**Who needs it and why**
- A rehabilitation research service runs treadmill studies and builds its own equipment. It wants to try walking controllers on people with an above-knee amputation.
- It needs a tethered powered knee and ankle prosthesis for the left leg. Power and computing stay off the leg.

**Performance**
- Supply: 48 V, 400 W
- Knee: 90 N m at 15° of flexion
- Ankle: 130 N m at push-off, from 10° toes up
- Travel: knee 0 to 100°; ankle 15° toes up to 30° toes down
- Speed anywhere in that travel: knee 350°/s, ankle 250°/s
- Continuous level walking at 85 kg; wearers up to 115 kg
- Two million strides before a major overhaul

**Fit**
- Shortest build: knee centre at most 530 mm above the floor
- Below the knee: at most 50 mm from the leg's middle plane toward the other leg
- At most 6 kg, with a made-to-measure socket and liner
- Must accept standard prosthetic pyramid joints (four M8 set screws) and 30 mm tube
- Alignment of socket and foot: 5° each way

**Strength and safety**
- 1350 N from the ball of the foot, on a line 72 mm ahead of the knee, as in ISO 10328
- Toe-out setting holds against 50 N m of twist
- Research software will have faults: no command may force a joint past its range
- Wearer and operator can each stop the leg

**Environment**
- Dry, indoors, with sweat; the wearer is always in an overhead harness

**Making and cost**
- Ten a year, by a small precision machine shop
- No money for moulds or dies; one fitter assembles each leg
- The service's technicians must reach wearing parts with hand tools
- Premium product: cost matters less than strength and repair

The designer's answer:

**What one stride asks**

1. **Two different load cases.** The drives are sized for 85 kg and the structure for 115 kg. In the structural case, 1350 N passes 72 mm ahead of the knee and straightens it with 1350 × 0.072 = 97 N m. At the ankle the same force has a lever of about 118 mm, or 159 N m.

**Getting 130 N m through a slim ankle**

2. **A crank and ball screw, not a chain wheel.** A wheel 34 mm across would suit a slim ankle, but its chain would pull 130 / 0.017 = 7.6 kN. A 42 mm crank behind the axis has a lever of 36.5 mm at 10° toes up, so it needs 3.6 kN. The knee uses the same drive, and most pieces are shared.

3. **Motor, belt and screw.** Each joint has a 200 W, 30 mm brushless motor, a 14:42 toothed belt and a 12 × 2 mm ball screw. At 24 A the motor should give about 0.48 N m, so the screw pushes 0.48 × 3 × 0.85 × 2π / 0.002 = 3.85 kN. The screw is rated at 3.9 kN dynamic and 6.4 kN static, and its double-row bearing at 6.9 kN.

4. **Motors beside the screws.** In line, two 75 mm motors would lengthen the 408 mm shank to 558 mm, or about 517 mm after saving the belt bays. The 530 mm limit, less 70 mm from ankle to floor, allows 460 mm. The belt folds each motor back beside its screw or the pylon.

5. **Crank angles set by stance and by the folded knee.**
   - The ankle crank lies parallel to the sole, which keeps its lever long at push-off.
   - The knee crank stands 50° above the rearward direction. At 120° of flexion its pin spacer clears the screw by 2.6 mm; at 45° they would collide.
   - The knee's lever is 24.5 mm at 15° of flexion, which gives 94 N m. It is only 17 mm when straight, which gives 65 N m.

**Keeping the nut straight**

6. **Rollers take the side load.** The nut is screwed into a steel yoke, which two links join to the crank. At neutral the slanted ankle links push sideways with 3.85 × 42 / 62 = 2.6 kN. Two needle rollers share this at 1.3 kN each, against a rating of 3.9 kN. They run on renewable spring-steel tracks, because aluminium would wear under them.

**Standing on a straight knee**

7. **A stop carries the straight leg.** The motor's 65 N m can't hold 97 N m. The bracket's chin therefore meets a 44 mm wide rubber buffer about 1° past straight. Unpowered, the buffer takes 97 / 0.028 = 3.5 kN. Spigots pass this from its cross block into both shells, without relying on friction.

8. **Limits outside the research software.** Each amplifier holds its joint's speed and range, whatever the computer asks. A switch at the knee also demands braking past straight. Buffers alone couldn't stop a fast drive within the screw's rating. A button on the leg and another on the treadmill rail cut both amplifiers and short the windings. There is no holding brake, which saves room but leaves the harness to catch a sinking wearer. So the stop relay also halts the treadmill, and the harness is set to hold the wearer within 200 mm of sinking, its stretch included. Even on the shortest leg, a knee strikes the treadmill only after about 478 − 44 = 434 mm.

**Carrying weight past the machinery**

9. **Split shells round solid frames.** A closed tube would be stiff, but links and rollers couldn't be laid into it. Two 7075 aluminium halves, 66 mm wide together, close over each drive's frame. Dowels and screws join them, and removing one half exposes the wearing parts.

10. **A short pylon of standard diameter.** The 30 mm tube has a 25 mm bore. Bending gives 135 N m / 1,360 mm³, about 100 MPa. A split clamp grips 33 mm of it; the tube is cut to height and turned for toe-out. The two pyramids, one under the socket and one under the pylon, are 42CrMo4, since their necks are only 13.5 mm across.

11. **Fixed axles, turning shells.** Each 12 mm hardened axle is locked in its bracket and turns in two PTFE-lined bushes. In the structural case, the ankle's axle gets 3.7 kN from the screw and 1.3 kN from the floor along the leg, and about 2.4 kN across it. Together that is about 5.6 kN, or 2.8 kN a bush. The foot stands 8 mm outward, which puts about 1.3 × 8 / 58 = 0.2 kN more on the outer one.

12. **Rubber helps the ankle.** A three-layer block touches its stop at 1° toes down and loads as the shank rolls forward. It should add about 60 N m at 10° toes up. Touching at 3° down it would add 80 N m, but the motor alone could then lift an unloaded foot only 14°. A bought carbon foot for 115 kg saves making a laminate.

**Leads that survive alignment**

13. **The bulkiest fittings face outward or rearward.** The board, its cover and both joint encoders are on the outer side. On the inner side below the knee, only a cable tie stands out past the shells. The tether's plugs point 45° outward, past the folded socket. Four leads leave the knee through a ribbed grip, then form loops for tilt, twist and height. They unplug at the ankle and the pylon.

**Making ten a year**

- Shells, frames, brackets, links and clamp are milled from 7075. Pockets have cutter radii and open toward a machined face.
- Pylon, pyramids, axles, pins and yokes start on the lathe. Running surfaces are hardened and ground.
- Tracks, guard and connector panel are cut from sheet, as are the rubber pads and sole.
- Socket, board cover, connector box and lead fittings are printed in PA12. The socket follows the measured limb and is painted to hold suction.
- Motors, screws, bearings, belts, encoders, connectors, liner and foot are bought.

**Assembly and service**

1. Press in the bushes and dowels; bond tracks against a gauge block, and bond the buffers.
2. Build each screw, bearing, belt and motor into its frame. Slots in the motor seat tension the belt.
3. Fit links, bracket, crank pin and rollers.
4. Lay each drive and its leads into one shell, then close the other.
5. Fit encoders, board and foot.
6. Cut the pylon, join the modules and tighten its clamp to 5 N m.
7. Fit the socket, align the leg and connect the tether.
8. Set and test the amplifier limits, limit switch, stop circuit, treadmill stop and harness before use.

**Check against the brief**

- **Supply:** met at 48 V; 400 W isn't shown. The motors' 2 × 200 = 400 W is shaft power, so their losses must be added. Short peaks can draw more than 400 W, so the cabinet must limit the supply's current to 400 / 48 = 8.3 A, and capacitors on its 48 V rail must carry the peaks. Neither is in the model yet, and the capacitors' size has still to be worked out.
- **Knee torque:** to be tested; 94 N m at 15° by calculation, a thin margin that rests on 85% efficiency and on 0.48 N m from the motor. Its rating scales to only 0.095 × 24 / 5 = 0.456 N m, which gives just under 90 N m, so its maker must confirm the torque at 24 A; if it is short, the drive needs more current. It is 65 N m straight and 78 N m at 120°.
- **Ankle torque:** met; 140 N m from the motor at 10° toes up, by calculation, with the spring's help on top. At 0.456 N m the motor alone still gives 133 N m. At 20° the motor alone gives 118 N m.
- **Travel:** met at the knee, 0 to 120°; to be tested at the ankle. It reaches 35° down, but 20° up only with weight on the foot: the motor alone can squeeze the spring by about 17°. The block touches at 1° down, so 15° up takes 15 + 1 = 16° of squeeze; touching at 3° down, it would take 18° and miss by about 1°. Rubber can vary by more than the 1° in hand, so the block must be tried with the foot in the air. The ankle motor runs warmer for the block's smaller help, and its screw carries more.
- **Knee speed:** missed between about 45° and 95° of flexion, with a low of 300°/s. The long lever there favours stairs and rising from a chair. Will the service accept this, or pay for a faster winding that needs 24 × 350 / 300 = 28 A from amplifier and socket? It would turn the motor at 22,000 × 350 / 300 = 25,700 rpm and the screw at a third of that, which their makers must first allow.
- **Ankle speed:** met; the nut's 244 mm/s over a lever of at most 48.5 mm gives at least 288°/s, against 250°/s.
- **Continuous walking at 85 kg:** to be tested. The knee is estimated to need 5.7 A, and the ankle 4.7 A with a block that touches at 3° down. The block as cut leaves the ankle motor up to 80 − 60 = 20 N m more, or 24 × 20 / 140 = 3.4 A for part of each stride, so its current must be reckoned again. The motor's 5 A rating rises to about 6 A only if its frame sheds the heat. At 115 kg, expect a few minutes at a time.
- **Two million strides:** to be tested; the ankle screw is estimated at three million with a block that touches at 3° down. The block as cut adds up to 20 / 0.0365 = 550 N to a screw with peaks of about 2.1 kN, so its life must be reckoned again and may fall short.
- **Knee height:** met; 408 + 70 = 478 mm, of 530 mm.
- **Inner side:** met, within 50 mm; 34 mm with the leg aligned straight, and 48.8 mm with the ankle module tilted 5° sideways. An ankle encoder on this side would then reach 42 + 147 × sin 5° = 54.8 mm, so it is on the outer side. With the toes 35° down, the forefoot's full width reaches 273 mm below the tilting joint. Bolted in the middle, its inner edge would come to 33 + 273 × sin 5° = 56.8 mm, so the foot is bolted 8 mm further out.
- **Mass:** to be tested; estimated at 4.8 kg.
- **Standard joints and tube:** met; four M8 set screws grip each pyramid, and the clamp's bore is 30 mm.
- **Alignment:** met; the pylon leans back 5.5° before nearing the ankle motor, and the other directions allow 7°. With a 55-tooth ankle belt it would lean back only 4.5°; the 56-tooth belt sets the motor 1.6 mm further back, and over 88 mm of height that adds 1°.
- **Structural load:** to be tested, including how far the extension buffer gives. Unpowered, it bears 3,500 / (12 × 44) = 6.6 MPa, above the modulus of 70 Shore A rubber, about 5.5 MPa. It would give some 4 mm, letting the knee about 9° past straight, so it must first be made firmer or larger.
- **50 N m of twist:** to be tested; the clamp is estimated to hold 65 N m.
- **Range protection and both stops:** to be tested on every leg. The leg carries one button and the knee's limit switch; the amplifiers' limits and the rail's button are off the leg.
- **Indoor use and sweat:** to be tested, once all the bare 7075 pieces, from shells and frames to pylon and clamp, are anodised, because salt pits them.
- **Yearly volume and tooling:** met; ten need no moulds or dies. A trial build must show that one fitter is enough.
- **Hand-tool access:** met; screwed shells open to the wearing parts, with five screws a half, for 2.5 and 3 mm keys.
- **Cost:** not costed.

**Before anyone walks on this ankle and knee**

The supply's current limit, the size of the capacitors, the new extension buffer, and the tests of structural load, twist, range protection, harness and stops, the treadmill's included, hold up the first walk. The anodising, the knee motor's torque, the trial of the ankle's block, the new reckoning of its motor's current and its screw's life, and the service's answer on knee speed hold up delivery. The model that follows doesn't have the faster knee winding, the current limit, the capacitors, the new buffer or the anodising.

design.py (build123d, millimetres) builds the pieces and their assembly, and ends with product, the parts list, where each made piece names the folder of its shop programs. Its other words: bodies: what moves as one, the first standing still; joins: how the copies of a body hold; joints: a tree, each at 0 in the pose drawn; loops: pins that close a linkage; couples: gears, screws, belts and cables; cables: drawn only; order: each copy with the way it comes from, and how far; show: about six seconds of the product at work; stands: false if it is held, hung or bolted down; mounted: what a wall, door or bench holds; bends: pressed aside as the other moves; in_place: wound, tied or threaded where it sits; yearly: how many are made in a year; spec: the ratings, loads, sizes and flows of such a product; drives: what moves each axis. Part 1 of 4:

FILE: design.py
"""Tethered powered knee and ankle prosthesis, left side.

Each joint is driven by a brushless motor, a toothed belt, a ball screw, a yoke on track rollers and two links on a crank.
In the frames of thigh, shank and foot, x points to the rear, z up along the link, and -y is the outer side.
"""
import math
from functools import cache

from build123d import *


# ---- Skeleton and pose
KNEE_HEIGHT = 499.4
SHANK = 408  # knee axis to ankle axis
LINE_X = 6  # pylon and ankle axis, behind the knee axis
FLEXION, TOES_DOWN = 30, 3
BASE_SLOPE = 9  # the foot bracket's base, and the keel's upper leaf under it, fall toward the toes
KNEE_RANGE, ANKLE_RANGE = (0, 120), (-20, 35)
CRANK, LINK_L = 42, (88, 75)  # links of knee and ankle
KNEE_CRANK_ANGLE = 50  # above the thigh's rearward direction; any lower, and the crank pin would meet the screw when the knee is folded
ANKLE_CRANK_ANGLE = 0  # parallel to the sole, so that the lever is long where push-off begins
KNEE_DRIVE, ANKLE_DRIVE = (1, -142.5), (LINE_X, -301)  # shoulders of the ball screws

# ---- Half widths, from the middle plane outward
YOKE_HALF, LINK_T, SIDE_PLAY = 12, 6, 0.1
CHEEK_IN, CHEEK_OUT = 18.3, 23.9
SEAM, RIB, INNER, RELIEF, GUIDE_FLOOR, OUTER, WALL = 0.15, 19, 25, 29, 30.2, 33, 3

# ---- Fasteners: pitch, clearance hole, head of a cap screw, key
PITCH = {3: 0.5, 4: 0.7, 5: 0.8, 6: 1, 8: 1.25}
CLEAR = {3: 3.4, 4: 4.5, 5: 5.5, 6: 6.6}
CAP_HEAD, KEY = {5: 8.5}, {5: 4}
SMALL_KEY = {3: 2, 4: 2.5, 5: 3, 6: 4}
SUNK = 2.24  # a countersunk head, in diameters
SINK_PLAY = 0.2
DOWEL_D, DOWEL_L, DOWEL_DEPTH, DOWEL_OUT = 6, 12, 4.5, 4
DOWEL_TIGHT, DOWEL_FREE, DOWEL_PILOT, DOWEL_SLOT = 5.98, 6.03, 5.7, 7.2  # pressed into the frames; a hole and a slot in each shell
DOWEL_BLIND = 9  # in the ankle's frame
FITTING_TAP, SMALL_TAP, FLANGE_TAP, SHELL_TAP, RECEIVER_TAP = 5.5, 9, 10.5, 10, 12.5  # depths of blind threads
LEAD_IN, PIN_CHAMFER, CHAMFER = 0.4, 0.5, 1
SEAT_PLAY = 0.1  # round a pyramid's flange and a motor's pilot
FAR = 70  # beyond every frame and bracket: where open pockets end
CORNER, RIB_CORNER = 5.5, 3.3  # inside corners of pockets

# ---- Drive, along the screw from its shoulder toward the nut
SCREW_D, LEAD, JOURNAL_D, JOURNAL_L = 12, 2, 6, 36
KNEE_THREAD, ANKLE_THREAD = 125, 90
NUT_D, NUT_L, NOSE_D, NOSE_PITCH = 20, 23, 18, 1
THRUST_D, THRUST_L, THRUST_SPLIT, THRUST_INNER = 24, 15, 18, 13
THRUST_NIP = 0.3  # the outer ring stands proud of its seat, so that one 0.25 under size is still clamped
BLOCK_L, BLOCK_HOLE, CHANNEL = 18, 19, 16.5
BELT_BAY_R, BELT_BAY_SLANT, BELT_BAY_MOUTH = 21.6, 20, 12
RETAINER, RETAINER_R, RETAINER_HOLE, RETAINER_RELIEF = (36, 24, 4), 3, 14, 0.5
RETAINER_SCREWS = [(x, y) for x in (-13.5, 13.5) for y in (-7.5, 7.5)]
STOP_PAD, STOP_HOLE = (26, 23, 6), 16
BELT_PITCH, BELT_W, BELT_TEETH, BELT_AT = 3, 9, (53, 56), -24.5  # HTD 3M, knee and ankle; the ankle's keeps its motor clear of a pylon that leans back
BELT_BACK, BELT_LAND, BELT_TOOTH = 0.8, 0.38, [(0.35, 1.15), (0.65, 0.94), (0.85, 0.55), (1, 0)]
SMALL_TEETH, LARGE_TEETH = 14, 42
PULLEY_FACE, PULLEY_FLANGE, PULLEY_HUB, LARGE_FACE, LARGE_RECESS = 10.3, (16, 1.2), (12, 7), 11, (32, 7)
GROOVE_DEPTH, GROOVE_W, GROOVE_FLOOR, GROOVE_R = 1.28, 2, 1.84, 0.88  # HTD 3M
KEY_SIZE, KEY_L = 2, 8  # DIN 6885
MOTOR_D, MOTOR_L, MOTOR_CAP = 30, 64, (27, 11)
MOTOR_PILOT, MOTOR_SHAFT, MOTOR_FLAT, ROTOR = (14, 1.5), (5, 24), 2, (15, 46)
MOTOR_SCREW_Y, SEAT_T, TAKE_UP = 12, 3, 0.75
KNEE_MOTOR_AT, ANKLE_MOTOR_AT = -7, -37
YOKE_D, YOKE_T, TRUNNION_D, TRUNNION_ROOT, TRUNNION_END = 27, 12, 10, 0.8, 29.8
PIN_D, PIN_PLAY, PIN_FLAT, PIN_FLAT_FROM = 8, 0.03, 3.4, 19.3
PIN_BUSH, YOKE_BUSH = (10, 6), (12, 5)  # the yoke's is short, which leaves room for the trunnion's root
YOKE_EYE, PIN_EYE, LINK_W = 19, 17, 11
ROLLER_D, ROLLER_W, ROLLER_PLAY = 19, 11.8, 0.15
TRACK_W, TRACK_T, RIB_T = 10, 1.2, 3
TRACK_BOND = 0.15  # glue behind each track; a pair cures against a gauge block as wide as the roller and its play
TONGUE_W, TRACK_END_PLAY, TRACK_RELIEF = 5, 0.15, 2.6  # a track's tongues reach the end walls of its way, whose corners are relieved
SPACER_D, SPACER_WAIST, SPACER_END = 14, 9.6, 3

# ---- Joint axles
AXLE_D, AXLE_PLAY, AXLE_BORE, AXLE_HALF = 12, 0.02, 6, 32.5
AXLE_FLAT, AXLE_FLAT_W, HUB_R = 5.4, 5, 13
BEARING_D, BEARING_L, BEARING_FLANGE = 14, 8, (20, 1)  # flanged composite bush 12 x 14 x 9, in an H7 seat
ENCODER_D, ENCODER_H, ENCODER_TAIL, ENCODER_SCREW_R = 32, 9, (31, 20), 11.5
KNEE_TAIL_ANGLE, ANKLE_TAIL_ANGLE = -38, 70

# ---- Prosthetic pyramid joint: four-sided inverted boss on a dome, four M8 set screws; it tilts 7 degrees each way
FLANGE_T, FLANGE_R = 5, 4
TOP_FLANGE, TOP_PATTERN = (46, 47), (18, 19)  # on the knee bracket
FLANGE, PATTERN = (44, 49.6), (17, 20.5)  # on the frames
DOME_R, DOME_D, BOSS_D, BOSS_H = 24, 38, 19, 11
NECK, FLANK, GRIP_H, GRIP_D, GRIP_L = 13, 8, 7, 8, 14
WAIST_D, WAIST_R = 13.5, 3  # the neck is turned to a full radius, in which the flanks run out without a notch
PYRAMID_RECESS = (24, 6, 1)
CUP_D, CUP_BORE, CUP_SEAT, CUP_DEPTH, CUP_EDGE = 40, 27, 32, 26, 2
RECEIVER_TOP, RECEIVER_SCREW_R, RECEIVER_CORE = 43, 14, (16, 12)
DOME_CENTRE = FLANGE_T - math.sqrt(DOME_R**2 - DOME_D**2 / 4)

# ---- Pylon: the standard 30 mm prosthetic tube, with a cup at its foot. It is cut to the wearer's height, and turned in its clamp for toe-out
PYLON_D, PYLON_BORE, PYLON_PLAY = 30, 25, 0.03
PYLON_HEAD, PYLON_NECK, PYLON_BLEND, PYLON_FLATS = 29, 34, 4, 36
PYLON_TURN = 45  # its set screws stand on the diagonals, where a key passes the ankle motor
GAUGE_AT, GAUGE = 35, (6, 0.3)
GAUGE_HOLE, GAUGE_HOLE_AT, GAUGE_SOCKET_AT, GAUGE_BUSH = 2.5, 27.5, 33.5, (2.45, 1.5, 6)  # its wires leave through the cup's inner flat, where walking bends the pylon least

# ---- Tube clamp: it grips 33 of tube, as the usual adapters do. Its screw gets 5 N m, at most 6 kN, and the grip then holds 65 N m of twist.
# That leaves 180 MPa of tension at the lug's root, to which a stride adds a range of 110; the rear root has a range of 140 about none
SLEEVE_D, SLEEVE_END, SLEEVE_FLOOR, SLEEVE_ROOT = 36, 35, 2, 3
SLEEVE_SHIFT = 1  # the wall is thickest at the lug, and thinnest toward the ankle motor
LUG, PINCH_AT = (24, 28), (18.6, 28.5)  # reach and width
LUG_GAP, LUG_GAP_R, LUG_ROOT = 17, 7.5, 19.2
SLIT, KEYHOLE, KEYHOLE_AT, SPOT_FACE = 3, 8, 12, 9

# ---- Frames: front, rear, end toward the pylon; side screws and dowels
KNEE_FRAME, KNEE_FRAME_STEP = (-22, 43, -40.5), (23, -22)
KNEE_FRAME_SCREWS, KNEE_FRAME_DOWELS = [(-16, -6), (35, -4.5), (9.5, -35.5)], [(-16.5, -21.5), (36, -15.5)]
KNEE_MOTOR_BAY, FRAME_WINDOW = 18.7, (1, -23, 18, 9)
ANKLE_FRAME, ANKLE_FLANGE_AT = (-22, 52, -37), -34
ANKLE_FRAME_SCREWS, ANKLE_FRAME_DOWELS = [(-16, -8), (13, -8), (45, -8)], [(-3, -10), (45, -27)]
ANKLE_MOTOR_BAY, ANKLE_BELT_BAY, LEAD_GROOVE = 17.5, 34.1, (24, 30, 6)
GUARD, GUARD_T, GUARD_SCREWS = (18.5, 52, 24.5), 1, [(36, -20.75), (36, 20.75)]

# ---- Knee bracket, in the thigh's frame: corners as x, z, radius
TOP_X, TOP_SEAT, BRACKET_TOP, BRACKET_CHIN = -11, 49, 54, 20.5
KNEE_BRACKET = [(-35, BRACKET_TOP, 2), (-35, BRACKET_CHIN, 2), (-HUB_R, BRACKET_CHIN, 6.5), (-HUB_R, -HUB_R, HUB_R), (6, -HUB_R, 20), (50, -1, 5), (29, BRACKET_TOP, 3)]
BRACKET_ROOF, BRACKET_VAULT, BRACKET_STEP, CHIN_BACK, SLOT_R = 34, 46.5, 10, -22, 8.5
ROOF_WINDOW = (-22, 4, 12.5)  # from x to x, half width

# ---- Knee shells, in the shank's frame
KNEE_END, KNEE_BACK, KNEE_EDGE = -188, 58, 4
KNEE_SHELL = [(-22, 40, 6), (-39, 14, 30), (-44, -8, 40), (-38, -32, 40), (-30, -50, 30), (-25, -130, 100), (-24.5, KNEE_END, 5),
              (38, KNEE_END, 9), (KNEE_BACK, -164, 9), (KNEE_BACK, -110, 100), (55, -62, 40), (39, -19, 60), (20, 11, 30), (3, 18, 20)]
KNEE_MOUTH = [(-60, 9), (-30, 9), (0, -68), (70, -68), (70, 50), (-60, 50)]  # no wall where the bracket swings
KNEE_FLOOR, KNEE_FLOOR_T = -175, 2.5  # the bottom wall stands high, clear of the ankle motor when the pylon leans or is cut shorter
KNEE_FOOT_GAP = (-21.4, 24.4)
KNEE_POCKETS = [[(17, 5), (15.5, -16), (-21, -16), (-21, -34.5), (15.5, -34.5), (15.5, -139), (54, -139), (54, -110), (51, -63), (35, -20)]]
KNEE_GUIDE, KNEE_RIBS = (-139.5, -38), (-132, -51.5)
FLEXION_STOP, FLEXION_PAD, FLEXION_PAD_AT = 120.5, (20, 5.6, 4), 31  # along the lower edge of the bracket's cheeks
KNEE_BLOCK_AT = (-35, 10)
WINDOW, WINDOW_T, WINDOW_LAP = [(-7, -144, 3.5), (-3, -171, 3.5), (25, -171, 3.5), (28, -144, 3.5)], 2, 2
GROMMET_HOLE, GROMMET_BORE, GROMMET_PANEL, GROMMET_FLANGE, GROMMET_SEAT = 14, 10, 1.5, (18, 2), 18.6  # the leads' plugs pass through
KNEE_LEAD_HOLES = [(28.5, -88)]
LEAD_NOTCH = (30, 48, -185, -165)  # from x to x, from z to z

# ---- Lead grip, in the shank's frame: the ankle's four leads leave the knee through it, toward the pylon
LEAD_GRIP = [(26, -173.6), (26, -174.8), (30.2, -174.8), (30.2, -177.7), (26, -177.7), (26, -182.5), (42.4, -182.5), (47.8, -176), (47.8, -171.2), (50, -168.6), (48, -167), (45, -170), (45, -173.6)]
LEAD_GRIP_PLAY, LEAD_GRIP_BRIDGE = 0.2, (10, -178.5, -174.8)  # the middle is thin, between knee pulley and ankle motor: half width, from z to z
EXIT_AT, EXIT_ANGLE, EXIT_RIBS, EXIT_SQUEEZE = (38, -176.25), 50, (-4.5, -2, 0.5), 0.8  # ribs squeeze each jacket to this share of its diameter
EXITS = {"phases": (18.4, 4.5), "ankle": (14.5, 2), "load cell": (12.2, 1.5), "motor sensors": (-17.5, 2)}  # y and diameter of each lead

# ---- Ankle shells, in the shank's frame
ANKLE_TOP, ANKLE_STEP, ANKLE_BACK, ANKLE_FRONT, ANKLE_EDGE = -262, -305, 66, -20.5, 3
TIP_R, TIP_ANGLE = 17, 24
TIP_APEX = -SHANK - TIP_R / math.sin(math.radians(TIP_ANGLE))
TIP_SLOPE = 1 / math.tan(math.radians(TIP_ANGLE))
ANKLE_SHELL = [(-19.5, ANKLE_TOP, 4), (ANKLE_FRONT, -360, 200), (ANKLE_FRONT, TIP_APEX + (LINE_X - ANKLE_FRONT) * TIP_SLOPE, 30), (LINE_X, TIP_APEX, TIP_R),
               (43, TIP_APEX + (43 - LINE_X) * TIP_SLOPE, 60), (46, ANKLE_STEP, 6.5), (ANKLE_BACK, ANKLE_STEP, 4), (ANKLE_BACK, ANKLE_TOP, 4),
               (LINE_X + 14, ANKLE_TOP, 6), (LINE_X, ANKLE_TOP - 8, 14), (LINE_X - 14, ANKLE_TOP, 6)]
ANKLE_MOUTH = [(-40, -365.5), (-40, -440), (60, -440), (60, -358), (20, -358), (0, -365.5)]
ANKLE_POCKETS = [[(20.5, -302), (20.5, -385), (30, -385), (39.5, -364), (41, -302)], [(-13, -266), (-13, -285), (44, -285), (44, -266)]]
ANKLE_GUIDE, ANKLE_RIBS = (-370, -303.5), (-362.5, -311.5)
ANKLE_SLOT = (-331.5, 41, 12)
ANKLE_BLOCK_AT = (LINE_X - 11.5, -SHANK + 42)
ANKLE_LEAD_HOLES = [(30, -343)]

# ---- Cross block: extension stop in the knee, spring seat in the ankle
CROSS_BLOCK = [(0, 0, 1), (-14.5, 0, 1), (-14.5, -20.2, 1), (-2.8, -30, 1), (0, -30, 1)]
CROSS_SCREWS, CROSS_TAP = [(-6, -7.5), (-6, -19.5)], 12.5
SPIGOT, SPIGOT_PLAY, SPIGOT_GAP = (9.5, 2.5), 0.05, 0.2  # width and height; one at each end, round both screws, passes the block's load to its shell
EXTENSION_PAD = (12, 44, 10)
SWITCH, SWITCH_EAR, SWITCH_DROP = (10, 16, 14), (2.5, 5), 11.5  # the limit switch's head, its ear, and the head's top under the screws
SWITCH_AT, SWITCH_SCREW_Y, SWITCH_SLOT, SWITCH_TAP = -14, 4.5, 6, 7  # on the block's short side

# ---- Foot bracket, in its own frame about the ankle axis
BASE, BASE_TOP = -49, -38
SPRING_BED, SPRING_LIP, SPRING_RIB = -10, (-51, 2), (-22, -6)  # the spring's cradle: floor, top of the front lip, top of the rear rib
CRADLE = [(SPRING_RIB[0] + SPRING_BED - SPRING_RIB[1], SPRING_BED, 6.5), (SPRING_LIP[0], SPRING_BED, 6.5)]
FOOT_BRACKET = [(*SPRING_LIP, 1), (-55.5, SPRING_LIP[1], 1), (-55.5, -8, 6), (-33, BASE, 3), (33, BASE, 2), (33, BASE_TOP, 3), (8, BASE_TOP, 6.5), (8, -22.5, 6.5), (51, -19, 6),
                (51, 2, 6), (4, HUB_R, 20), (-HUB_R, HUB_R, 10), (-HUB_R, SPRING_RIB[1] - SPRING_RIB[0] - HUB_R, 6.5), *CRADLE]
FOOT_BOLTS = [(-7, 0), (22, 0)]
FOOT_OUT = 8  # the foot is bolted so far toward the outer side; its inner edge then stays within 50 of the middle when the ankle is tilted 5 degrees
FOOT_POCKET, FOOT_POCKET_FLOOR = (-17, 17, -42, -19), -26  # in its front, under the cradle: from y to y, from z to z
KEEPER_AT, KEEPER, KEEPER_TAP = (-42, -15), (15, 5.3, 1), 10.5  # a large washer each side keeps the spring in its cradle
SPRING_ANGLE, SPRING_REACH = 130, (19, 34)  # it meets the cross block with the toes 1 degree down
SPRING_T, SPRING_LAYERS = 15, 3

# ---- Keel and sole, level with the sole about the ankle axis. They are drawn unloaded; at toe-off the forefoot bends up
# The floor's lever is 130 with the sole flat, and over 142 from 9 to 20 degrees of heel rise: there 85 kg (917 N) react the whole 130 N m
SOLE_AT, SOLE_T, SOLE_ACCESS = -70, 4, 15
HEEL, BALL, ROCKER_R, ROCKER_ANGLE, TOE_L = 47, -130, 120, 9, 26
FOOT_W, HEEL_W, HEEL_R, TOE_R = 66, 52, 18, 25
HEEL_LEAF, KEEL_LEAF, KEEL_SEAT = 5, 7, (-38, 33)  # the seat's ends along the bracket's base
FOOT_SENSOR, FOOT_SENSOR_AT = (16, 14, 6), 14  # ahead of the seat
LEAF_BOLT, LEAF_BOLTS_AT = (6, 7), (72, 17)  # the two bolts that join the leaves: ahead of the seat, and to each side

# ---- Socket and liner, in the thigh's frame: z, front, rear, half width
SOCKET = [(72, -34.5, 12.5, 23.5), (82, -44, 18, 30), (98, -56, 27, 40), (115, -64, 34, 47), (147, -71, 39, 53), (180, -73, 42, 56), (228, -74, 48, 60),
          (277, -75, 55, 64), (325, -76, 59, 67), (365, -77, 63, 69), (425, -79, 72, 73)]
SOCKET_WALL, SOCKET_FLOOR, SOCKET_RIM, RIM_ANGLE, RIM_R = 4, 9, 339, 14, 1.5
PLATE, PLATE_PLAY, SOCKET_SLEEVE = (44, 5), 0.4, (10, 6.4)  # the plate lies flush in the floor
FLOOR_R, AIR_GROOVE = 10, (2, 1)
LINER_T, LINER_GAP = 3, 0.3
SEAL_AT, SEAL_W, SEAL_SQUEEZE = 150, 8, 0.7  # the liner's sealing ring
VALVE_AT, VALVE_TURN, VALVE_TILT, VALVE_HEAD, VALVE_STEM = (30.5, 82), -35, 35, (13, 5), (8, 7)
STRAP_AT, STRAP_W, STRAP_T, STRAP_ANGLE, STRAP_EYE = 207, 21, 1.5, 4, 19

# ---- Fittings on the knee's outer side, in the shank's frame
COVER_BASE = [(-24, -58), (-21, -130), (43, -130), (52, -106), (47, -69)]
COVER_TOP = [(-18, -63), (-16, -106), (34, -106), (39, -98), (37, -71)]
COVER_SKIRT, COVER_H, COVER_WALL, COVER_FLOOR = 4, 17, 2, 4
COVER_SCREWS, COVER_POST, COVER_WELL = [(-14, -70), (36, -75)], 10, 6.6
COVER_NOTCH = (-22, -84, 3)  # for the inertial sensor's lead
BUTTON_AT, BUTTON_HEAD, BUTTON_BODY = (13, -81), (25, 3), (16, 12)
PANEL_NUT = (2, 3)  # wall and height
LAMP_AT, LAMP_D, LAMP_HEAD, LAMP_L = (1, -99), 4, (7, 1), 11
BOARD, BOARD_AT, BOARD_LIFT, BOARD_HOLES = (56, 30, 1.6), (11, -108), 2, [(-24, -4), (24, -4)]
BOARD_R, PLUG_ROW, PLUG_H, BOARD_PLUGS = 2, 11, 4.4, {"J1": 19, "J2": -15, "J3": 7, "J4": -22, "J5": -3.5}
CLAMP = [(12, -27, 3), (11, -52, 3), (44, -58, 3), (48, -50, 3), (37, -27, 3)]
CLAMP_H, CLAMP_SCREW, CLAMP_LEAD, CLAMP_BITE = 8, (21, -37), [(31, -27), (46, -55)], 0.6
TIE_AT, TIE_ANGLE, TIE_W, TIE_T, TIE_TAIL = -57, 8.5, 4.8, 1.3, 12
IMU, IMU_AT = (8, 24, 34), -75
BOX_Z, BOX_HALF, BOX_SIDE, BOX_WALL, BOX_LIP = (-163.5, -105), 21, 3, 2, (3.6, 3)
BOX_FACE, BOX_FACE_W, SPLAY = (77, -12), 39, 45  # the plugs point outward, past the socket of the folded knee
PANEL_T, PANEL_EDGE, PANEL_PLAY = 2, 1, 0.15  # the sockets sit in a panel of their own, and their nuts are tightened on the bench
PANEL_SCREW, PANEL_BOSS, PANEL_PILOT, PANEL_SCREW_IN = (2.9, 9.5), (7, 10), 2.4, 4.6
SOCKETS_AT = (-149, -124)  # signals, motors
SOCKET_FLATS = (13.5, 23.5)  # across the two flats of each thread, which keep it from turning
SOCKET_THREAD, SOCKET_TAIL, COUPLING = 15, 11, (12, 8)  # M12 x 1, IEC 61076-2-101
PLUG_D, SIGNAL_PLUG = 16, (43, 12)  # lengths of body and boot
POWER_THREAD, POWER_TAIL, POWER_NOSE, POWER_LATCH = 25, 12, (18, 16), 0.4  # push-pull coupling of size 4B
POWER_SOCKET, POWER_PLUG_D, POWER_PLUG = (28, 14), 25, (57, 14)
MOTOR_PLUG, LEAD_PLUG, LEAD_SOCKET = (12, 9, 8), (8, 5, 5), (12, 7, 8)
MOTOR_NOSE, LEAD_NOSE, PLUG_PLAY, PLUG_KEY = (12, 5, 6), (8, 3, 4), 0.1, (1, 0.8)
LATCH_T, LATCH_GAP, LATCH_ROOT, BARB = 0.8, 0.7, 1, (0.45, 1.5)  # a latch on each narrow side of a plug; pinching both frees it
TETHER_D, ENCODER_LEAD_D, PHASE_LEAD_D = (9, 7), 4, EXITS["phases"][1]
LACING_D, LACING_R, LACING_TAIL = 2, 9.5, 12

DOWN = (Align.CENTER, Align.CENTER, Align.MAX)
UP = (Align.CENTER, Align.CENTER, Align.MIN)


# ======== Geometry shared by the pieces
def polar(r, angle, about=(0, 0)):
    return about[0] + r * math.cos(math.radians(angle)), about[1] + r * math.sin(math.radians(angle))


def dome(r):
    """Height of the pyramid's dome at a radius."""
    return DOME_CENTRE + math.sqrt(DOME_R**2 - r**2)


def side(y):
    """The side view's plane, y from the middle toward the outer side."""
    return Plane.XZ.offset(y)


def shape(corners, radius=0):
    """A sketch through corners (x, y) or (x, y, radius)."""
    with BuildSketch() as sketch:
        Polygon(*[c[:2] for c in corners], align=None)
        for c in corners:
            if r := (c[2] if len(c) > 2 else radius):
                fillet(sketch.vertices().sort_by_distance((*c[:2], 0))[0], r)
    face = sketch.sketch.face()
    return face if face.normal_at().Z > 0 else -face


def inset(corners, by, least=0):
    """The corners of an anticlockwise outline, moved inward."""
    moved = []
    for a, b, c in zip(corners[-1:] + corners[:-1], corners, corners[1:] + corners[:1]):
        u, v = (Vector(q[0] - p[0], q[1] - p[1]).normalized() for p, q in ((a, b), (b, c)))
        shift = Vector(-u.Y - v.Y, u.X + v.X) * (by / (1 + u.dot(v)))
        radius = max(b[2] - math.copysign(by, u.cross(v).Z), least) if len(b) > 2 else 0
        moved.append((b[0] + shift.X, b[1] + shift.Y, radius))
    return moved


def box(x0, x1, y0, y1, radius=0):
    return shape([(x0, y0), (x1, y0), (x1, y1), (x0, y1)], radius)


def drill(d, depth, mouth=0):
    """A hole down from each location, with a 90 degree mouth."""
    Cylinder(d / 2, depth, align=DOWN, mode=Mode.SUBTRACT)
    if mouth:
        Cone(d / 2, mouth / 2, (mouth - d) / 2, align=DOWN, mode=Mode.SUBTRACT)


def tap(d, depth):
    """A blind thread, drilled three pitches deeper."""
    drill(d, depth)
    drill(d - PITCH[d], depth + 3 * PITCH[d])


def countersink(d, depth):
    drill(CLEAR[d], depth, SUNK * d + SINK_PLAY)


def turned(profile):
    """The face that is revolved about Z, from corners (radius, z)."""
    return Plane.XZ * shape(profile)


def placed(spots, at, up=1):
    """Spots of a drive in the shank's frame."""
    return [(at[0] + x, at[1] + up * z) for x, z in spots]


def pattern(half, x=0):
    return [(x + u * half[0], v * half[1]) for u in (-1, 1) for v in (-1, 1)]


def edge_angle(a, b):
    return math.degrees(math.atan2(b[1] - a[1], b[0] - a[0]))


def pitch_radius(teeth):
    return teeth * BELT_PITCH / (2 * math.pi)


def belt_slant(centres):
    return math.asin((pitch_radius(LARGE_TEETH) - pitch_radius(SMALL_TEETH)) / centres)


def centres_for(teeth):
    """The distance between the pulleys at which a belt is taut."""
    large, small, centres = pitch_radius(LARGE_TEETH), pitch_radius(SMALL_TEETH), FAR
    for _ in range(8):
        slant = belt_slant(centres)
        centres = (teeth * BELT_PITCH - math.pi * (large + small) - 2 * slant * (large - small)) / (2 * math.cos(slant))
    return round(centres, 2)


CENTRES = [centres_for(teeth) for teeth in BELT_TEETH]
KNEE_PIN, ANKLE_PIN = polar(CRANK, KNEE_CRANK_ANGLE), polar(CRANK, ANKLE_CRANK_ANGLE - BASE_SLOPE)
CHEEK_MID = (CHEEK_IN + CHEEK_OUT) / 2
NECK_AT, CUP_RIM = dome(BOSS_D / 2), dome(CUP_SEAT / 2)
WAIST_H = math.sqrt(WAIST_R**2 - (WAIST_D / 2 + WAIST_R - BOSS_D / 2)**2)  # of the waist over the dome
PYLON_TOP = KNEE_DRIVE[1] + KNEE_FRAME[2] - SLEEVE_FLOOR - ANKLE_DRIVE[1] + ANKLE_FLANGE_AT
CLAMP_SHIFT = KNEE_DRIVE[0] - LINE_X  # of the tube clamp's flange from its sleeve
FLANGE_SCREWS, TOP_FLANGE_SCREWS = pattern(PATTERN), pattern(TOP_PATTERN, TOP_X)
# Each crank pin, with z pointing rearward through its flats and set screws, and y along it
PIN_SCREWS = [Pos(x, 0, z) * Rot(0, 90 - angle, 0) for (x, z), angle in ((KNEE_PIN, edge_angle(*KNEE_BRACKET[5:7]) - 90), (ANKLE_PIN, 0))]
# Where the cheeks' lower edges stand at the knee's flexion stop: x along them, z into the buffers
FLEXION_FACE = Rot(0, FLEXION_STOP, 0) * Pos(KNEE_BRACKET[4][0], 0, KNEE_BRACKET[4][1]) * Rot(0, -edge_angle(*KNEE_BRACKET[4:6]), 0) * Pos(FLEXION_PAD_AT, 0, 0) * Rot(180, 0, 0)
KNEE_SCREWS = {4: placed(KNEE_FRAME_SCREWS, KNEE_DRIVE), 5: placed([(-x, z) for x, z in CROSS_SCREWS], KNEE_BLOCK_AT)}  # by thread
ANKLE_SCREWS = {4: placed(ANKLE_FRAME_SCREWS, ANKLE_DRIVE, -1), 5: placed(CROSS_SCREWS, ANKLE_BLOCK_AT)}
KNEE_DOWELS, ANKLE_DOWELS = placed(KNEE_FRAME_DOWELS, KNEE_DRIVE), placed(ANKLE_FRAME_DOWELS, ANKLE_DRIVE, -1)
KNEE_ENCODER_SCREWS = [polar(ENCODER_SCREW_R, KNEE_TAIL_ANGLE + a) for a in (-90, 90)]
ANKLE_ENCODER_SCREWS = [polar(ENCODER_SCREW_R, ANKLE_TAIL_ANGLE + a, (LINE_X, -SHANK)) for a in (-90, 90)]
BOARD_SCREWS = placed(BOARD_HOLES, BOARD_AT)
RECEIVER_SCREWS = [polar(RECEIVER_SCREW_R, a) for a in range(45, 360, 90)]
SOCKET_SEAT = TOP_SEAT + RECEIVER_TOP
# A pyramid joint is aligned by up to 7 degrees each way (the pylon leans back 5.5, as far as the ankle motor), and its screws then get 12 N m.
# Where the four set screws meet the pyramid's flanks, z pointing outward
GRIPS = [Rot(0, 0, a) * Pos(NECK / 2 + GRIP_H * math.tan(math.radians(FLANK)), 0, NECK_AT + GRIP_H) * Rot(0, 90 + FLANK, 0) for a in range(0, 360, 90)]
PYLON_CUP = Rot(0, 0, PYLON_TURN)
VALVE_SEAT = Pos(TOP_X, 0, VALVE_AT[1]) * Rot(0, 0, VALVE_TURN) * Pos(VALVE_AT[0], 0, 0) * Rot(0, 180 - VALVE_TILT, 0)


# ======== Socket
def socket_row(z):
    """Front, rear and half width of the socket at a height, on a smooth curve through its rows."""
    rates = [[(q - p) / (b[0] - a[0]) for p, q in zip(a[1:], b[1:])] for a, b in zip(SOCKET, SOCKET[1:])]
    slopes = [rates[0], *([2 * p * q / (p + q) for p, q in zip(a, b)] for a, b in zip(rates, rates[1:])), rates[-1]]
    k = max(i for i in range(len(rates)) if SOCKET[i][0] <= z)
    h = SOCKET[k + 1][0] - SOCKET[k][0]
    t = (z - SOCKET[k][0]) / h
    return [(1 + 2 * t) * (1 - t) ** 2 * a + t * (1 - t) ** 2 * h * p + t * t * (3 - 2 * t) * b + t * t * (t - 1) * h * q
            for a, b, p, q in zip(SOCKET[k][1:], SOCKET[k + 1][1:], slopes[k], slopes[k + 1])]


def socket_sections(low, high, under=0, count=18):
    """Oval sections at even steps, so far under the socket's skin."""
    sections = []
    for z in (low + (high - low) * k / (count - 1) for k in range(count)):
        front, rear, half = socket_row(z)
        depth = under * math.hypot(1, socket_row(z + 1)[2] - half)
        oval = Face(Wire([Edge.make_ellipse((rear - front) / 2 - depth, half - depth)]))
        sections.append(Pos((front + rear) / 2, 0, z) * oval)
    return sections


def stump(low, high, under):
    """The limb's shape, so far under the socket's skin, with a rounded end."""
    with BuildPart() as limb:
        loft(socket_sections(low, high, under))
        fillet(limb.faces().filter_by(GeomType.PLANE).sort_by(Axis.Z)[0].edges(), FLOOR_R)
    return limb.part


def make_socket():
    top, floor = SOCKET_RIM + 26, SOCKET_SEAT + SOCKET_FLOOR + PLATE[1]
    with BuildPart() as socket:
        loft(socket_sections(SOCKET[0][0], top))
        with Locations(VALVE_SEAT):
            Cylinder(VALVE_HEAD[0] / 2 + 1, VALVE_STEM[1], align=DOWN)
        add(stump(floor, top + 1, SOCKET_WALL), mode=Mode.SUBTRACT)
        split(bisect_by=Plane(Pos(TOP_X, 0, SOCKET_RIM) * Rot(0, RIM_ANGLE, 0)), keep=Keep.BOTTOM)
        fillet(socket.faces().filter_by(GeomType.PLANE).sort_by(Axis.Z)[-1].edges(), RIM_R)
        with Locations((TOP_X, 0, SOCKET_SEAT)):  # the receiver is bedded in elastic polyurethane adhesive, which shuts the screws' holes to the air
            drill(CUP_D + 0.5, RECEIVER_TOP)
        with Locations((TOP_X, 0, floor)):
            drill(PLATE[0] + PLATE_PLAY, PLATE[1])
            with Locations(*RECEIVER_SCREWS):
                drill(SOCKET_SLEEVE[0] + 0.4, SOCKET_FLOOR + PLATE[1])
            with Locations(Rot(0, 0, VALVE_TURN)):  # a groove under the liner gathers the air
                Box(VALVE_AT[0] + FLOOR_R / 2, AIR_GROOVE[0], 2 * AIR_GROOVE[1], align=(Align.MIN, Align.CENTER, Align.CENTER), mode=Mode.SUBTRACT)
        with Locations(VALVE_SEAT):
            Cylinder(VALVE_HEAD[0] / 2 + 1, VALVE_HEAD[1], align=UP, mode=Mode.SUBTRACT)
            drill(VALVE_STEM[0] + 0.3, VALVE_STEM[1] + 0.5)
        with Locations((VALVE_SEAT * Pos(0, 0, -VALVE_STEM[1])).position):  # the air's way from beside the plate
            Cylinder(VALVE_STEM[0] / 4, floor - VALVE_AT[1], align=UP, mode=Mode.SUBTRACT)
    return socket.part


def make_liner():
    floor, under = SOCKET_SEAT + SOCKET_FLOOR + PLATE[1], SOCKET_WALL + LINER_GAP
    with BuildPart() as liner:
        add(stump(floor, SOCKET[-1][0], under))
        loft(socket_sections(SEAL_AT - SEAL_W / 2, SEAL_AT + SEAL_W / 2, SOCKET_WALL - SEAL_SQUEEZE, 3))
        add(stump(floor + 2 * LINER_T, SOCKET[-1][0] + 1, under + LINER_T), mode=Mode.SUBTRACT)
    return liner.part


STRAP_EYE_X = socket_row(STRAP_AT)[1] + STRAP_T + STRAP_EYE / 2 + 1


def make_strap():
    low, high = STRAP_AT - STRAP_W, STRAP_AT + STRAP_W
    with BuildPart() as strap:
        loft(socket_sections(low, high, -STRAP_T, 4))
        with Locations((STRAP_EYE_X, 0, STRAP_AT)):
            Cylinder(STRAP_EYE / 2 + STRAP_T, 2 * STRAP_W)
            Cylinder(STRAP_EYE / 2, 2 * STRAP_W, mode=Mode.SUBTRACT)
        loft(socket_sections(low - 1, high + 1, 0, 4), mode=Mode.SUBTRACT)
        with Locations(Pos(TOP_X, 0, STRAP_AT) * Rot(0, STRAP_ANGLE, 0)):
            Box(200, 200, STRAP_W, mode=Mode.INTERSECT)
    return strap.part


def make_valve():
    with BuildPart() as valve:
        Cylinder(VALVE_HEAD[0] / 2, VALVE_HEAD[1], align=UP)
        fillet(valve.edges().sort_by(Axis.Z)[-1], 2)
        Cylinder(VALVE_STEM[0] / 2, VALVE_STEM[1], align=DOWN)
        with Locations((0, 0, VALVE_HEAD[1])):
            drill(2, 2)
    return valve.part


def make_socket_plate():
    with BuildPart() as plate:  # holds the socket's floor; the screws draw it onto steel sleeves, so that the nylon takes no preload
        Cylinder(PLATE[0] / 2, PLATE[1], align=UP)
        with Locations((0, 0, PLATE[1])), Locations(*RECEIVER_SCREWS):
            countersink(6, PLATE[1])
    return plate.part


# ======== Pyramid joints
def pyramid_adapter(flange, screws, turn):
    top, head, slope = NECK_AT + BOSS_H, NECK_AT + 2 * WAIST_H, math.tan(math.radians(FLANK))
    with BuildPart() as pyramid:  # hardened and tempered to 36 HRC
        with BuildSketch():
            RectangleRounded(*flange, FLANGE_R)
        extrude(amount=FLANGE_T)
        with BuildSketch(Plane.XZ):
            with BuildLine():
                RadiusArc((BOSS_D / 2, NECK_AT), (BOSS_D / 2, head), WAIST_R)
                Polyline((BOSS_D / 2, head), (BOSS_D / 2, top - CHAMFER), (BOSS_D / 2 - CHAMFER, top), (0, top), (0, FLANGE_T), (DOME_D / 2, FLANGE_T))
                RadiusArc((BOSS_D / 2, NECK_AT), (DOME_D / 2, FLANGE_T), DOME_R)
            make_face()
        revolve()
        flank = shape([(NECK / 2 + WAIST_H * slope, NECK_AT + WAIST_H), (BOSS_D, NECK_AT + WAIST_H), (BOSS_D, top), (NECK / 2 + BOSS_H * slope, top)])
        for angle in range(turn, turn + 360, 90):
            extrude(Rot(0, 0, angle) * (Plane.XZ * flank), BOSS_D, both=True, mode=Mode.SUBTRACT)
        with Locations((0, 0, FLANGE_T)), Locations(*pattern(screws)):
            drill(CLEAR[5], FLANGE_T)
        across, depth, corner = PYRAMID_RECESS
        revolve(turned([(0, 0), (across / 2, 0), (across / 2, depth, corner), (0, depth)]), mode=Mode.SUBTRACT)
    return pyramid.part


def make_socket_pyramid():
    return pyramid_adapter(TOP_FLANGE, TOP_PATTERN, 0)


def make_pylon_pyramid():
    return pyramid_adapter(FLANGE, PATTERN, PYLON_TURN)


def cup_section():
    """The room for a pyramid: a spherical seat and a bore."""
    with BuildSketch(Plane.XZ) as cup:
        with BuildLine():
            Polyline((CUP_SEAT / 2, CUP_RIM), (0, CUP_RIM), (0, CUP_DEPTH), (CUP_BORE / 2, CUP_DEPTH), (CUP_BORE / 2, dome(CUP_BORE / 2)))
            RadiusArc((CUP_BORE / 2, dome(CUP_BORE / 2)), (CUP_SEAT / 2, CUP_RIM), DOME_R)
        make_face()
    return cup.sketch.face()


def make_receiver():
    with BuildPart() as receiver:
        with Locations((0, 0, CUP_RIM)):
            Cylinder(CUP_D / 2, RECEIVER_TOP - CUP_RIM, align=UP)
        chamfer(receiver.edges().sort_by(Axis.Z)[0], CUP_EDGE)
        chamfer(receiver.edges().sort_by(Axis.Z)[-1], LEAD_IN)
        revolve(cup_section(), mode=Mode.SUBTRACT)
        with Locations(*GRIPS):
            Cylinder(GRIP_D / 2, CUP_D / 2, align=UP, mode=Mode.SUBTRACT)
        with Locations((0, 0, RECEIVER_TOP)):
            drill(*RECEIVER_CORE)
            with Locations(*RECEIVER_SCREWS):
                tap(6, RECEIVER_TAP)
    return receiver.part


GAUGE_OUTLET = Plane((0, PYLON_FLATS / 2, GAUGE_HOLE_AT), z_dir=(0, 1, 0)).location


def make_pylon():
    head, tube = CUP_D / 2, (PYLON_D - PYLON_PLAY) / 2
    with BuildPart() as pylon:
        revolve(turned([(0, CUP_RIM), (head - CUP_EDGE, CUP_RIM), (head, CUP_RIM + CUP_EDGE), (head, PYLON_HEAD), (tube, PYLON_NECK, PYLON_BLEND), (tube, PYLON_TOP - PIN_CHAMFER),
                        (tube - PIN_CHAMFER, PYLON_TOP), (0, PYLON_TOP)]))
        Box(PYLON_FLATS, PYLON_FLATS, PYLON_TOP, align=UP, mode=Mode.INTERSECT)
        Hole(PYLON_BORE / 2)
        revolve(cup_section(), mode=Mode.SUBTRACT)
        with Locations(*[PYLON_CUP * grip for grip in GRIPS]):
            Cylinder(GRIP_D / 2, head, align=UP, mode=Mode.SUBTRACT)
        with Locations(GAUGE_OUTLET):
            drill(GAUGE_HOLE, PYLON_FLATS / 2)
    return pylon.part


def sleeve_outline():
    with BuildSketch() as outline:
        with Locations((-SLEEVE_SHIFT, 0)):
            Circle(SLEEVE_D / 2)
        Rectangle(*LUG, align=(Align.MAX, Align.CENTER))
        fillet(outline.vertices().filter_by(lambda v: -LUG[0] + 1 < v.X < 0), CORNER)
        fillet(outline.vertices().group_by(Axis.X)[0], 0.5)
    return outline.sketch.face()


def clamp_flange():
    return box(CLAMP_SHIFT - FLANGE[0] / 2, CLAMP_SHIFT + FLANGE[0] / 2, -FLANGE[1] / 2, FLANGE[1] / 2, FLANGE_R)


def clamp_slit():
    """Seen from the front: y, z."""
    return box(-SLIT / 2, SLIT / 2, KEYHOLE_AT, FAR)


def lug_gap():
    """Seen from the side: it frees the lug from the flange."""
    return box(-FAR, -LUG_ROOT, FLANGE_T, FLANGE_T + LUG_GAP, LUG_GAP_R)


PINCH = Plane((-PINCH_AT[0], LUG[1] / 2, PINCH_AT[1]), z_dir=(0, 1, 0)).location


def make_tube_clamp():
    with BuildPart() as clamp:  # it hangs under the knee, z downward
        extrude(box(-FAR, FAR, -FAR, FAR), FLANGE_T)
        extrude(sleeve_outline(), SLEEVE_END)
        fillet(clamp.faces().filter_by(Plane.XY).sort_by(Axis.Z)[1].inner_wires()[0].edges(), SLEEVE_ROOT)
        extrude(clamp_flange(), SLEEVE_END, mode=Mode.INTERSECT)
        extrude(Plane.XZ * lug_gap(), FAR, both=True, mode=Mode.SUBTRACT)
        with Locations((0, 0, SLEEVE_END)):
            drill(PYLON_D, SLEEVE_END - SLEEVE_FLOOR, PYLON_D + 2 * LEAD_IN)
            drill(PYLON_BORE, SLEEVE_END)
        extrude(Plane.YZ * clamp_slit(), FAR, dir=(-1, 0, 0), mode=Mode.SUBTRACT)
        with Locations(Plane((-LUG[0], 0, KEYHOLE_AT), z_dir=(-1, 0, 0))):
            drill(KEYHOLE, LUG[0])
        with Locations(PINCH):
            drill(CLEAR[5], LUG[1] / 2)
            drill(5, LUG[1])
        with Locations((0, 0, FLANGE_T)), Locations(*pattern(PATTERN, CLAMP_SHIFT)):
            drill(CLEAR[5], FLANGE_T)
            Cylinder(SPOT_FACE / 2, SLEEVE_ROOT, align=UP, mode=Mode.SUBTRACT)
    return clamp.part


def make_load_gauge():
    with BuildPart() as gauge:  # a foil round the pylon's bore; grids on opposite walls cancel bending, and leave the force along the leg
        Cylinder(PYLON_BORE / 2 - 0.02, GAUGE[0], align=UP)
        Hole(PYLON_BORE / 2 - GAUGE[1])
    return gauge.part


# ======== Brackets
def bracket_bores(pin, pin_screws, screw_side):
    """Axle and crank pin bores through both cheeks, and the set screws of both."""
    for face in (side(CHEEK_OUT), side(-CHEEK_OUT).reverse()):
        for spot, d in (((0, 0), AXLE_D), (pin, PIN_D)):
            with Locations(Plane((spot[0], face.origin.Y, spot[1]), z_dir=face.z_dir)):
                drill(d, CHEEK_OUT, d + 2 * LEAD_IN)
    with Locations(*[(0, y, screw_side * HUB_R / 2) for y in (-CHEEK_MID, CHEEK_MID)]):
        Cylinder(1.5, HUB_R + 1, mode=Mode.SUBTRACT)
    with Locations(pin_screws), Locations((0, -CHEEK_MID), (0, CHEEK_MID)):
        Cylinder(1.5, HUB_R, align=UP, mode=Mode.SUBTRACT)


def fork(start):
    """The room between a bracket's cheeks, from a place to the rear."""
    return box(start, FAR, -CHEEK_IN, CHEEK_IN, SLOT_R)


def flange_seat(end):
    """The ledge for a pyramid's flange, open to the front."""
    return box(-FAR, end + SEAT_PLAY, -FAR, FAR)


def roof_window():
    front, rear, half = ROOF_WINDOW
    return box(front, rear, -half, half, SLOT_R)


def make_knee_bracket():
    with BuildPart() as bracket:
        extrude(Plane.XZ * shape(KNEE_BRACKET), CHEEK_OUT, both=True)
        extrude(Plane.XY.offset(BRACKET_ROOF) * fork(CHIN_BACK), -FAR, mode=Mode.SUBTRACT)  # the chin meets the extension buffer over its whole width
        extrude(Plane.XY.offset(BRACKET_VAULT) * fork(BRACKET_STEP), -FAR, mode=Mode.SUBTRACT)
        extrude(Plane.XY.offset(TOP_SEAT) * flange_seat(TOP_X + TOP_FLANGE[0] / 2), FAR, mode=Mode.SUBTRACT)
        extrude(Plane.XY.offset(BRACKET_ROOF) * roof_window(), FAR, mode=Mode.SUBTRACT)
        with Locations((0, 0, TOP_SEAT)), Locations(*TOP_FLANGE_SCREWS):
            tap(5, FLANGE_TAP)
        bracket_bores(KNEE_PIN, PIN_SCREWS[0], -1)
    return bracket.part


def make_foot_bracket():
    with BuildPart() as bracket:
        extrude(Plane.XZ * shape(FOOT_BRACKET), CHEEK_OUT, both=True)
        extrude(Plane.XY.offset(BASE_TOP) * fork(SPRING_RIB[0]), FAR, mode=Mode.SUBTRACT)
        extrude(Plane.YZ.offset(FOOT_POCKET_FLOOR) * box(*FOOT_POCKET, CORNER), FAR, dir=(-1, 0, 0), mode=Mode.SUBTRACT)
        with Locations(*on_both_sides([KEEPER_AT], CHEEK_OUT)):
            tap(5, KEEPER_TAP)
        with Locations((0, -FOOT_OUT, BASE_TOP)), Locations(*FOOT_BOLTS):
            drill(6, BASE_TOP - BASE)
        bracket_bores(ANKLE_PIN, PIN_SCREWS[1], 1)
    return bracket.part


def make_axle():
    with BuildPart() as axle:
        Cylinder((AXLE_D - AXLE_PLAY) / 2, 2 * AXLE_HALF)
        chamfer(axle.edges().filter_by(GeomType.CIRCLE), PIN_CHAMFER)
        Hole(AXLE_BORE / 2)
        with Locations((AXLE_FLAT + 1, 0, -CHEEK_MID), (AXLE_FLAT + 1, 0, CHEEK_MID)):
            Box(2, AXLE_D, AXLE_FLAT_W, mode=Mode.SUBTRACT)
    return axle.part


def make_crank_pin():
    with BuildPart() as pin:  # a set screw in each cheek bears on a flat, beside its shoulder, so that the pin can neither turn nor walk
        Cylinder((PIN_D - PIN_PLAY) / 2, 2 * (CHEEK_OUT - LEAD_IN))
        chamfer(pin.edges().filter_by(GeomType.CIRCLE), PIN_CHAMFER)
        with Locations(*[(PIN_FLAT + 1, 0, end * (PIN_FLAT_FROM + PIN_D / 2)) for end in (-1, 1)]):
            Box(2, PIN_D, PIN_D, mode=Mode.SUBTRACT)
    return pin.part


def make_pin_spacer():
    bore, waist, end = PIN_D / 2, SPACER_WAIST / 2, SPACER_D / 2
    half = [(bore, YOKE_HALF), (end, YOKE_HALF), (end, YOKE_HALF - SPACER_END), (waist, YOKE_HALF - SPACER_END)]
    with BuildPart() as spacer:  # keeps the links apart; its waist passes the screw of the folded knee
        revolve(turned(half + [(r, -z) for r, z in half[::-1]]))
    return spacer.part


# ======== Shells
def knee_room():
    (x0, z0, _), (x1, z1, _), sill = KNEE_SHELL[7], KNEE_SHELL[8], KNEE_FLOOR - WALL
    raised = [(KNEE_SHELL[6][0], sill, 0), (x0 + (x1 - x0) * (sill - z0) / (z1 - z0), sill, 0)]  # the outline's lower corners, lifted to the bottom wall
    inner = inset([*KNEE_SHELL[:6], *raised, *KNEE_SHELL[8:]], WALL, CORNER)
    (front, rear), above, under, below = KNEE_FOOT_GAP, KNEE_FLOOR + 15, KNEE_FLOOR - KNEE_FLOOR_T, KNEE_END - 12
    opening = shape([(front, above), (front, below), (FAR, below), (FAR, under), (rear, under), (rear, above)])
    return shape([inner[0][:2], *inner[1:]]) + shape(KNEE_MOUTH) + opening


def flexion_ledge():
    """The seat of a flexion buffer, which grows out of the front wall; its top follows the cross block's slanted face."""
    length, _, thickness = FLEXION_PAD
    top, low = ((FLEXION_FACE * Pos(u, 0, thickness)).position for u in (-length / 2 - 3, length))
    front = polar(FAR / 2, 180 - edge_angle(*CROSS_BLOCK[2:4]), (top.X, top.Z))
    return shape([(top.X, top.Z, 0.8), (low.X, low.Z), (front[0], low.Z), front])


def between_ribs(room, *ribs):
    """What the ribs leave of a shell's room, with the corners of a small cutter."""
    with BuildSketch() as left:
        add(room)
        add(list(ribs), mode=Mode.SUBTRACT)
        corners = [v for v in left.vertices() if any(v.distance_to(wire) < 1e-4 for wire in room.wires()) and any(v.distance_to(rib) < 1e-4 for rib in ribs)]
        if corners:
            fillet(corners, RIB_CORNER)
    return left.sketch


def ankle_room():
    inner = inset(ANKLE_SHELL, WALL, CORNER)
    x, z, _ = (a + (a - b) / 5 for a, b in zip(*inner[:2]))  # the front and rear walls run on out of the open top
    return shape([(x, z), *inner[1:7], (ANKLE_BACK - WALL, z)]) + shape(ANKLE_MOUTH)


TRACK_BACK = (ROLLER_D + ROLLER_PLAY) / 2 + TRACK_T
GUIDE_HALF = TRACK_BACK + TRACK_BOND


def guide_corners(x, ends):
    """Where the cutter runs out sideways, so that each track's end meets a flat wall."""
    return [(x + wall * (TRACK_BACK - TRACK_T / 2), z) for wall in (-1, 1) for z in (ends[0] + TRACK_RELIEF, ends[1] - TRACK_RELIEF)]

def guide(x, ends):
    """The rollers' way, with room for a steel track and its glue on each wall."""
    corners = guide_corners(x, ends)
    with BuildSketch() as pocket:
        add(box(corners[0][0], corners[-1][0], *ends))
        add(box(x - GUIDE_HALF, x + GUIDE_HALF, corners[0][1], corners[-1][1]))
        with Locations(*corners):
            Circle(TRACK_RELIEF)
    return pocket.sketch.face()


def spigot(screws, play=0):
    """The outline of a cross block's spigot, or of its pocket, round two screws."""
    (x, upper), (_, lower) = screws
    with BuildSketch() as outline, Locations((x, (upper + lower) / 2)):
        SlotCenterToCenter(upper - lower, SPIGOT[0] + play, rotation=90)
    return outline.sketch.face()


def track_ribs(x, ends):
    return box(x - GUIDE_HALF - RIB_T, x + GUIDE_HALF + RIB_T, *ends, 1)


def dowel_slot(first, second):
    """The second dowel's slot, which points at the first."""
    with BuildSketch() as slot, Locations(second):
        SlotOverall(DOWEL_SLOT, DOWEL_FREE, rotation=math.degrees(math.atan2(second[1] - first[1], second[0] - first[0])))
    return slot.sketch.face()


def shell_blank(outline, edge, room, floor, reliefs, way, axis, screws, dowels):
    """A left shell: side plate and half walls, ribs, reliefs and the rollers' way, bearing seat, screw and dowel holes."""
    with BuildPart() as shell:
        extrude(side(SEAM) * shape(outline), OUTER - SEAM)
        fillet(shell.faces().sort_by(Axis.Y)[0].edges(), edge)
        extrude(Plane.XZ * room, RIB, dir=(0, -1, 0), mode=Mode.SUBTRACT)
        extrude(side(RIB) * floor, INNER - RIB, dir=(0, -1, 0), mode=Mode.SUBTRACT)
        extrude(side(RIB) * way, GUIDE_FLOOR - RIB, mode=Mode.SUBTRACT)
        for relief in reliefs:
            extrude(side(INNER) * relief, RELIEF - INNER, mode=Mode.SUBTRACT)
        for size, spots in screws.items():
            with Locations(side(OUTER)), Locations(*spots):
                countersink(size, OUTER - INNER)
        with Locations(Plane((axis[0], -INNER, axis[1]), z_dir=(0, 1, 0))):
            drill(BEARING_D, OUTER - INNER, BEARING_D + 2 * CHAMFER)
        with Locations(Plane((dowels[0][0], -INNER, dowels[0][1]), z_dir=(0, 1, 0))):
            drill(DOWEL_FREE, DOWEL_DEPTH, DOWEL_D + 2 * LEAD_IN)
            drill(DOWEL_PILOT, DOWEL_DEPTH + 1)
        extrude(side(INNER) * dowel_slot(*dowels), DOWEL_DEPTH, mode=Mode.SUBTRACT)
        extrude(side(INNER) * spigot(screws[5], SPIGOT_PLAY), SPIGOT[1] + SPIGOT_GAP, mode=Mode.SUBTRACT)
    return shell.part


def knee_hollows():
    """Room, floor between the ribs, reliefs, rollers' way."""
    floor = between_ribs(knee_room(), track_ribs(KNEE_DRIVE[0], KNEE_RIBS), flexion_ledge())
    return knee_room(), floor, [shape(p, CORNER - 0.3) for p in KNEE_POCKETS], guide(KNEE_DRIVE[0], KNEE_GUIDE)


def ankle_hollows():
    floor = between_ribs(ankle_room(), track_ribs(ANKLE_DRIVE[0], ANKLE_RIBS))
    return ankle_room(), floor, [shape(p, CORNER - 0.3) for p in ANKLE_POCKETS], guide(ANKLE_DRIVE[0], ANKLE_GUIDE)


def knee_notches():
    """Notches in the half walls, for the socket box and the leads: sketch and depth from the middle plane."""
    return [(box(*LEAD_NOTCH), INNER), (box(KNEE_BACK - 12, KNEE_BACK + 12, BOX_Z[0] - 0.2, BOX_Z[1] + 0.2), BOX_HALF + 0.2)]


def lead_holes(spots):
    """Holes for grommets, spot-faced to the thickness that they grip."""
    with Locations(*spots):
        drill(GROMMET_HOLE, OUTER - RELIEF)
        drill(GROMMET_SEAT, OUTER - RELIEF - GROMMET_PANEL)


def window_opening():
    return shape(inset(WINDOW, WINDOW_LAP, WINDOW[0][2]))


@cache
def knee_shell():
    with BuildPart() as shell:
        add(shell_blank(KNEE_SHELL, KNEE_EDGE, *knee_hollows(), (0, 0), KNEE_SCREWS, KNEE_DOWELS))
        for notch, depth in knee_notches():
            extrude(Plane.XZ * notch, depth, mode=Mode.SUBTRACT)
        extrude(side(OUTER) * shape(WINDOW), -WINDOW_T, mode=Mode.SUBTRACT)
        extrude(side(OUTER) * window_opening(), INNER - OUTER, mode=Mode.SUBTRACT)
    return shell.part


FITTING_SCREWS = [*COVER_SCREWS, *BOARD_SCREWS, CLAMP_SCREW]


def make_left_knee_shell():
    with BuildPart() as shell:
        add(knee_shell())
        with Locations(side(OUTER)):
            with Locations(*KNEE_ENCODER_SCREWS):
                drill(3, OUTER - INNER)
            with Locations(*FITTING_SCREWS):
                tap(3, FITTING_TAP)
            lead_holes(KNEE_LEAD_HOLES)
    return shell.part


def make_right_knee_shell():
    with BuildPart() as shell:
        add(knee_shell())
        mirror(about=Plane.XZ, mode=Mode.REPLACE)
    return shell.part


def ankle_slot():
    with BuildSketch() as slot, Locations((LINE_X, ANKLE_SLOT[0])):
        SlotOverall(*ANKLE_SLOT[1:], rotation=90)
    return slot.sketch.face()


@cache
def ankle_shell():
    with BuildPart() as shell:
        add(shell_blank(ANKLE_SHELL, ANKLE_EDGE, *ankle_hollows(), (LINE_X, -SHANK), ANKLE_SCREWS, ANKLE_DOWELS))
        extrude(side(RELIEF) * ankle_slot(), OUTER - RELIEF, dir=(0, -1, 0), mode=Mode.SUBTRACT)
    return shell.part


def make_left_ankle_shell():
    with BuildPart() as shell:
        add(ankle_shell())
        with Locations(side(OUTER)):
            with Locations(*ANKLE_ENCODER_SCREWS):
                drill(3, OUTER - INNER)
            lead_holes(ANKLE_LEAD_HOLES)
    return shell.part


def make_right_ankle_shell():
    with BuildPart() as shell:
        add(ankle_shell())
        mirror(about=Plane.XZ, mode=Mode.REPLACE)
    return shell.part


def on_both_sides(spots, y=INNER):
    """Locations on both side faces, z pointing outward; the outer side's come first."""
    return [Plane((x, way * y, z), z_dir=(0, way, 0)).location for way in (-1, 1) for x, z in spots]


SWITCH_SEAT = Pos(CROSS_BLOCK[1][0], 0, SWITCH_AT) * Rot(0, 0, 180)  # on a cross block; x points out of it
SWITCH_SCREWS = [Pos(0, y, 0) * Rot(0, 90, 0) for y in (-SWITCH_SCREW_Y, SWITCH_SCREW_Y)]


def make_cross_block():
    with BuildPart() as block:
        extrude(Plane.XZ * shape(CROSS_BLOCK), INNER, both=True)
        extrude(Plane.XZ * spigot(CROSS_SCREWS), INNER + SPIGOT[1], both=True)
        chamfer([e for k in (0, -1) for e in block.faces().sort_by(Axis.Y)[k].edges()], LEAD_IN)
        with Locations(*on_both_sides(CROSS_SCREWS, INNER + SPIGOT[1])):
            tap(5, CROSS_TAP)
        with Locations(SWITCH_SEAT), Locations(*SWITCH_SCREWS):
            tap(3, SWITCH_TAP)
    return block.part


def make_extension_pad():
    with BuildPart() as pad:  # 70 Shore A: it stops the swinging shank, while the amplifier's limit or the limit switch brakes the motor
        with BuildSketch():
            RectangleRounded(*EXTENSION_PAD[:2], 2)
        extrude(amount=EXTENSION_PAD[2])
    return pad.part


def make_flexion_pad():
    with BuildPart() as pad:  # 90 Shore A: with the yoke's buffer, the pair holds a kneeling wearer within 2.5 degrees
        with BuildSketch():
            RectangleRounded(*FLEXION_PAD[:2], 1)
        extrude(amount=FLEXION_PAD[2])
    return pad.part


def track(way_ends, rib_ends):
    """Its tongues lie along the way's floor, under what swings past the ribs' ends."""
    reach, edge = (way_ends[1] - way_ends[0]) / 2, TRACK_W / 2
    end, shoulder = reach - TRACK_END_PLAY, reach - way_ends[1] + rib_ends[1]
    half = [(shoulder, -edge), (shoulder, edge - TONGUE_W), (end, edge - TONGUE_W), (end, edge)]
    with BuildPart() as strip:  # hard-rolled strip, bonded to its rib; warming frees it for renewal
        extrude(shape(half + [(-x, y) for x, y in half[::-1]], 0.5), TRACK_T)
    return strip.part


def make_knee_track():
    return track(KNEE_GUIDE, KNEE_RIBS)


def make_ankle_track():
    return track(ANKLE_GUIDE, ANKLE_RIBS)


def make_window():
    with BuildPart() as pane:
        extrude(shape(inset(WINDOW, 0.3)), WINDOW_T)
    return pane.part
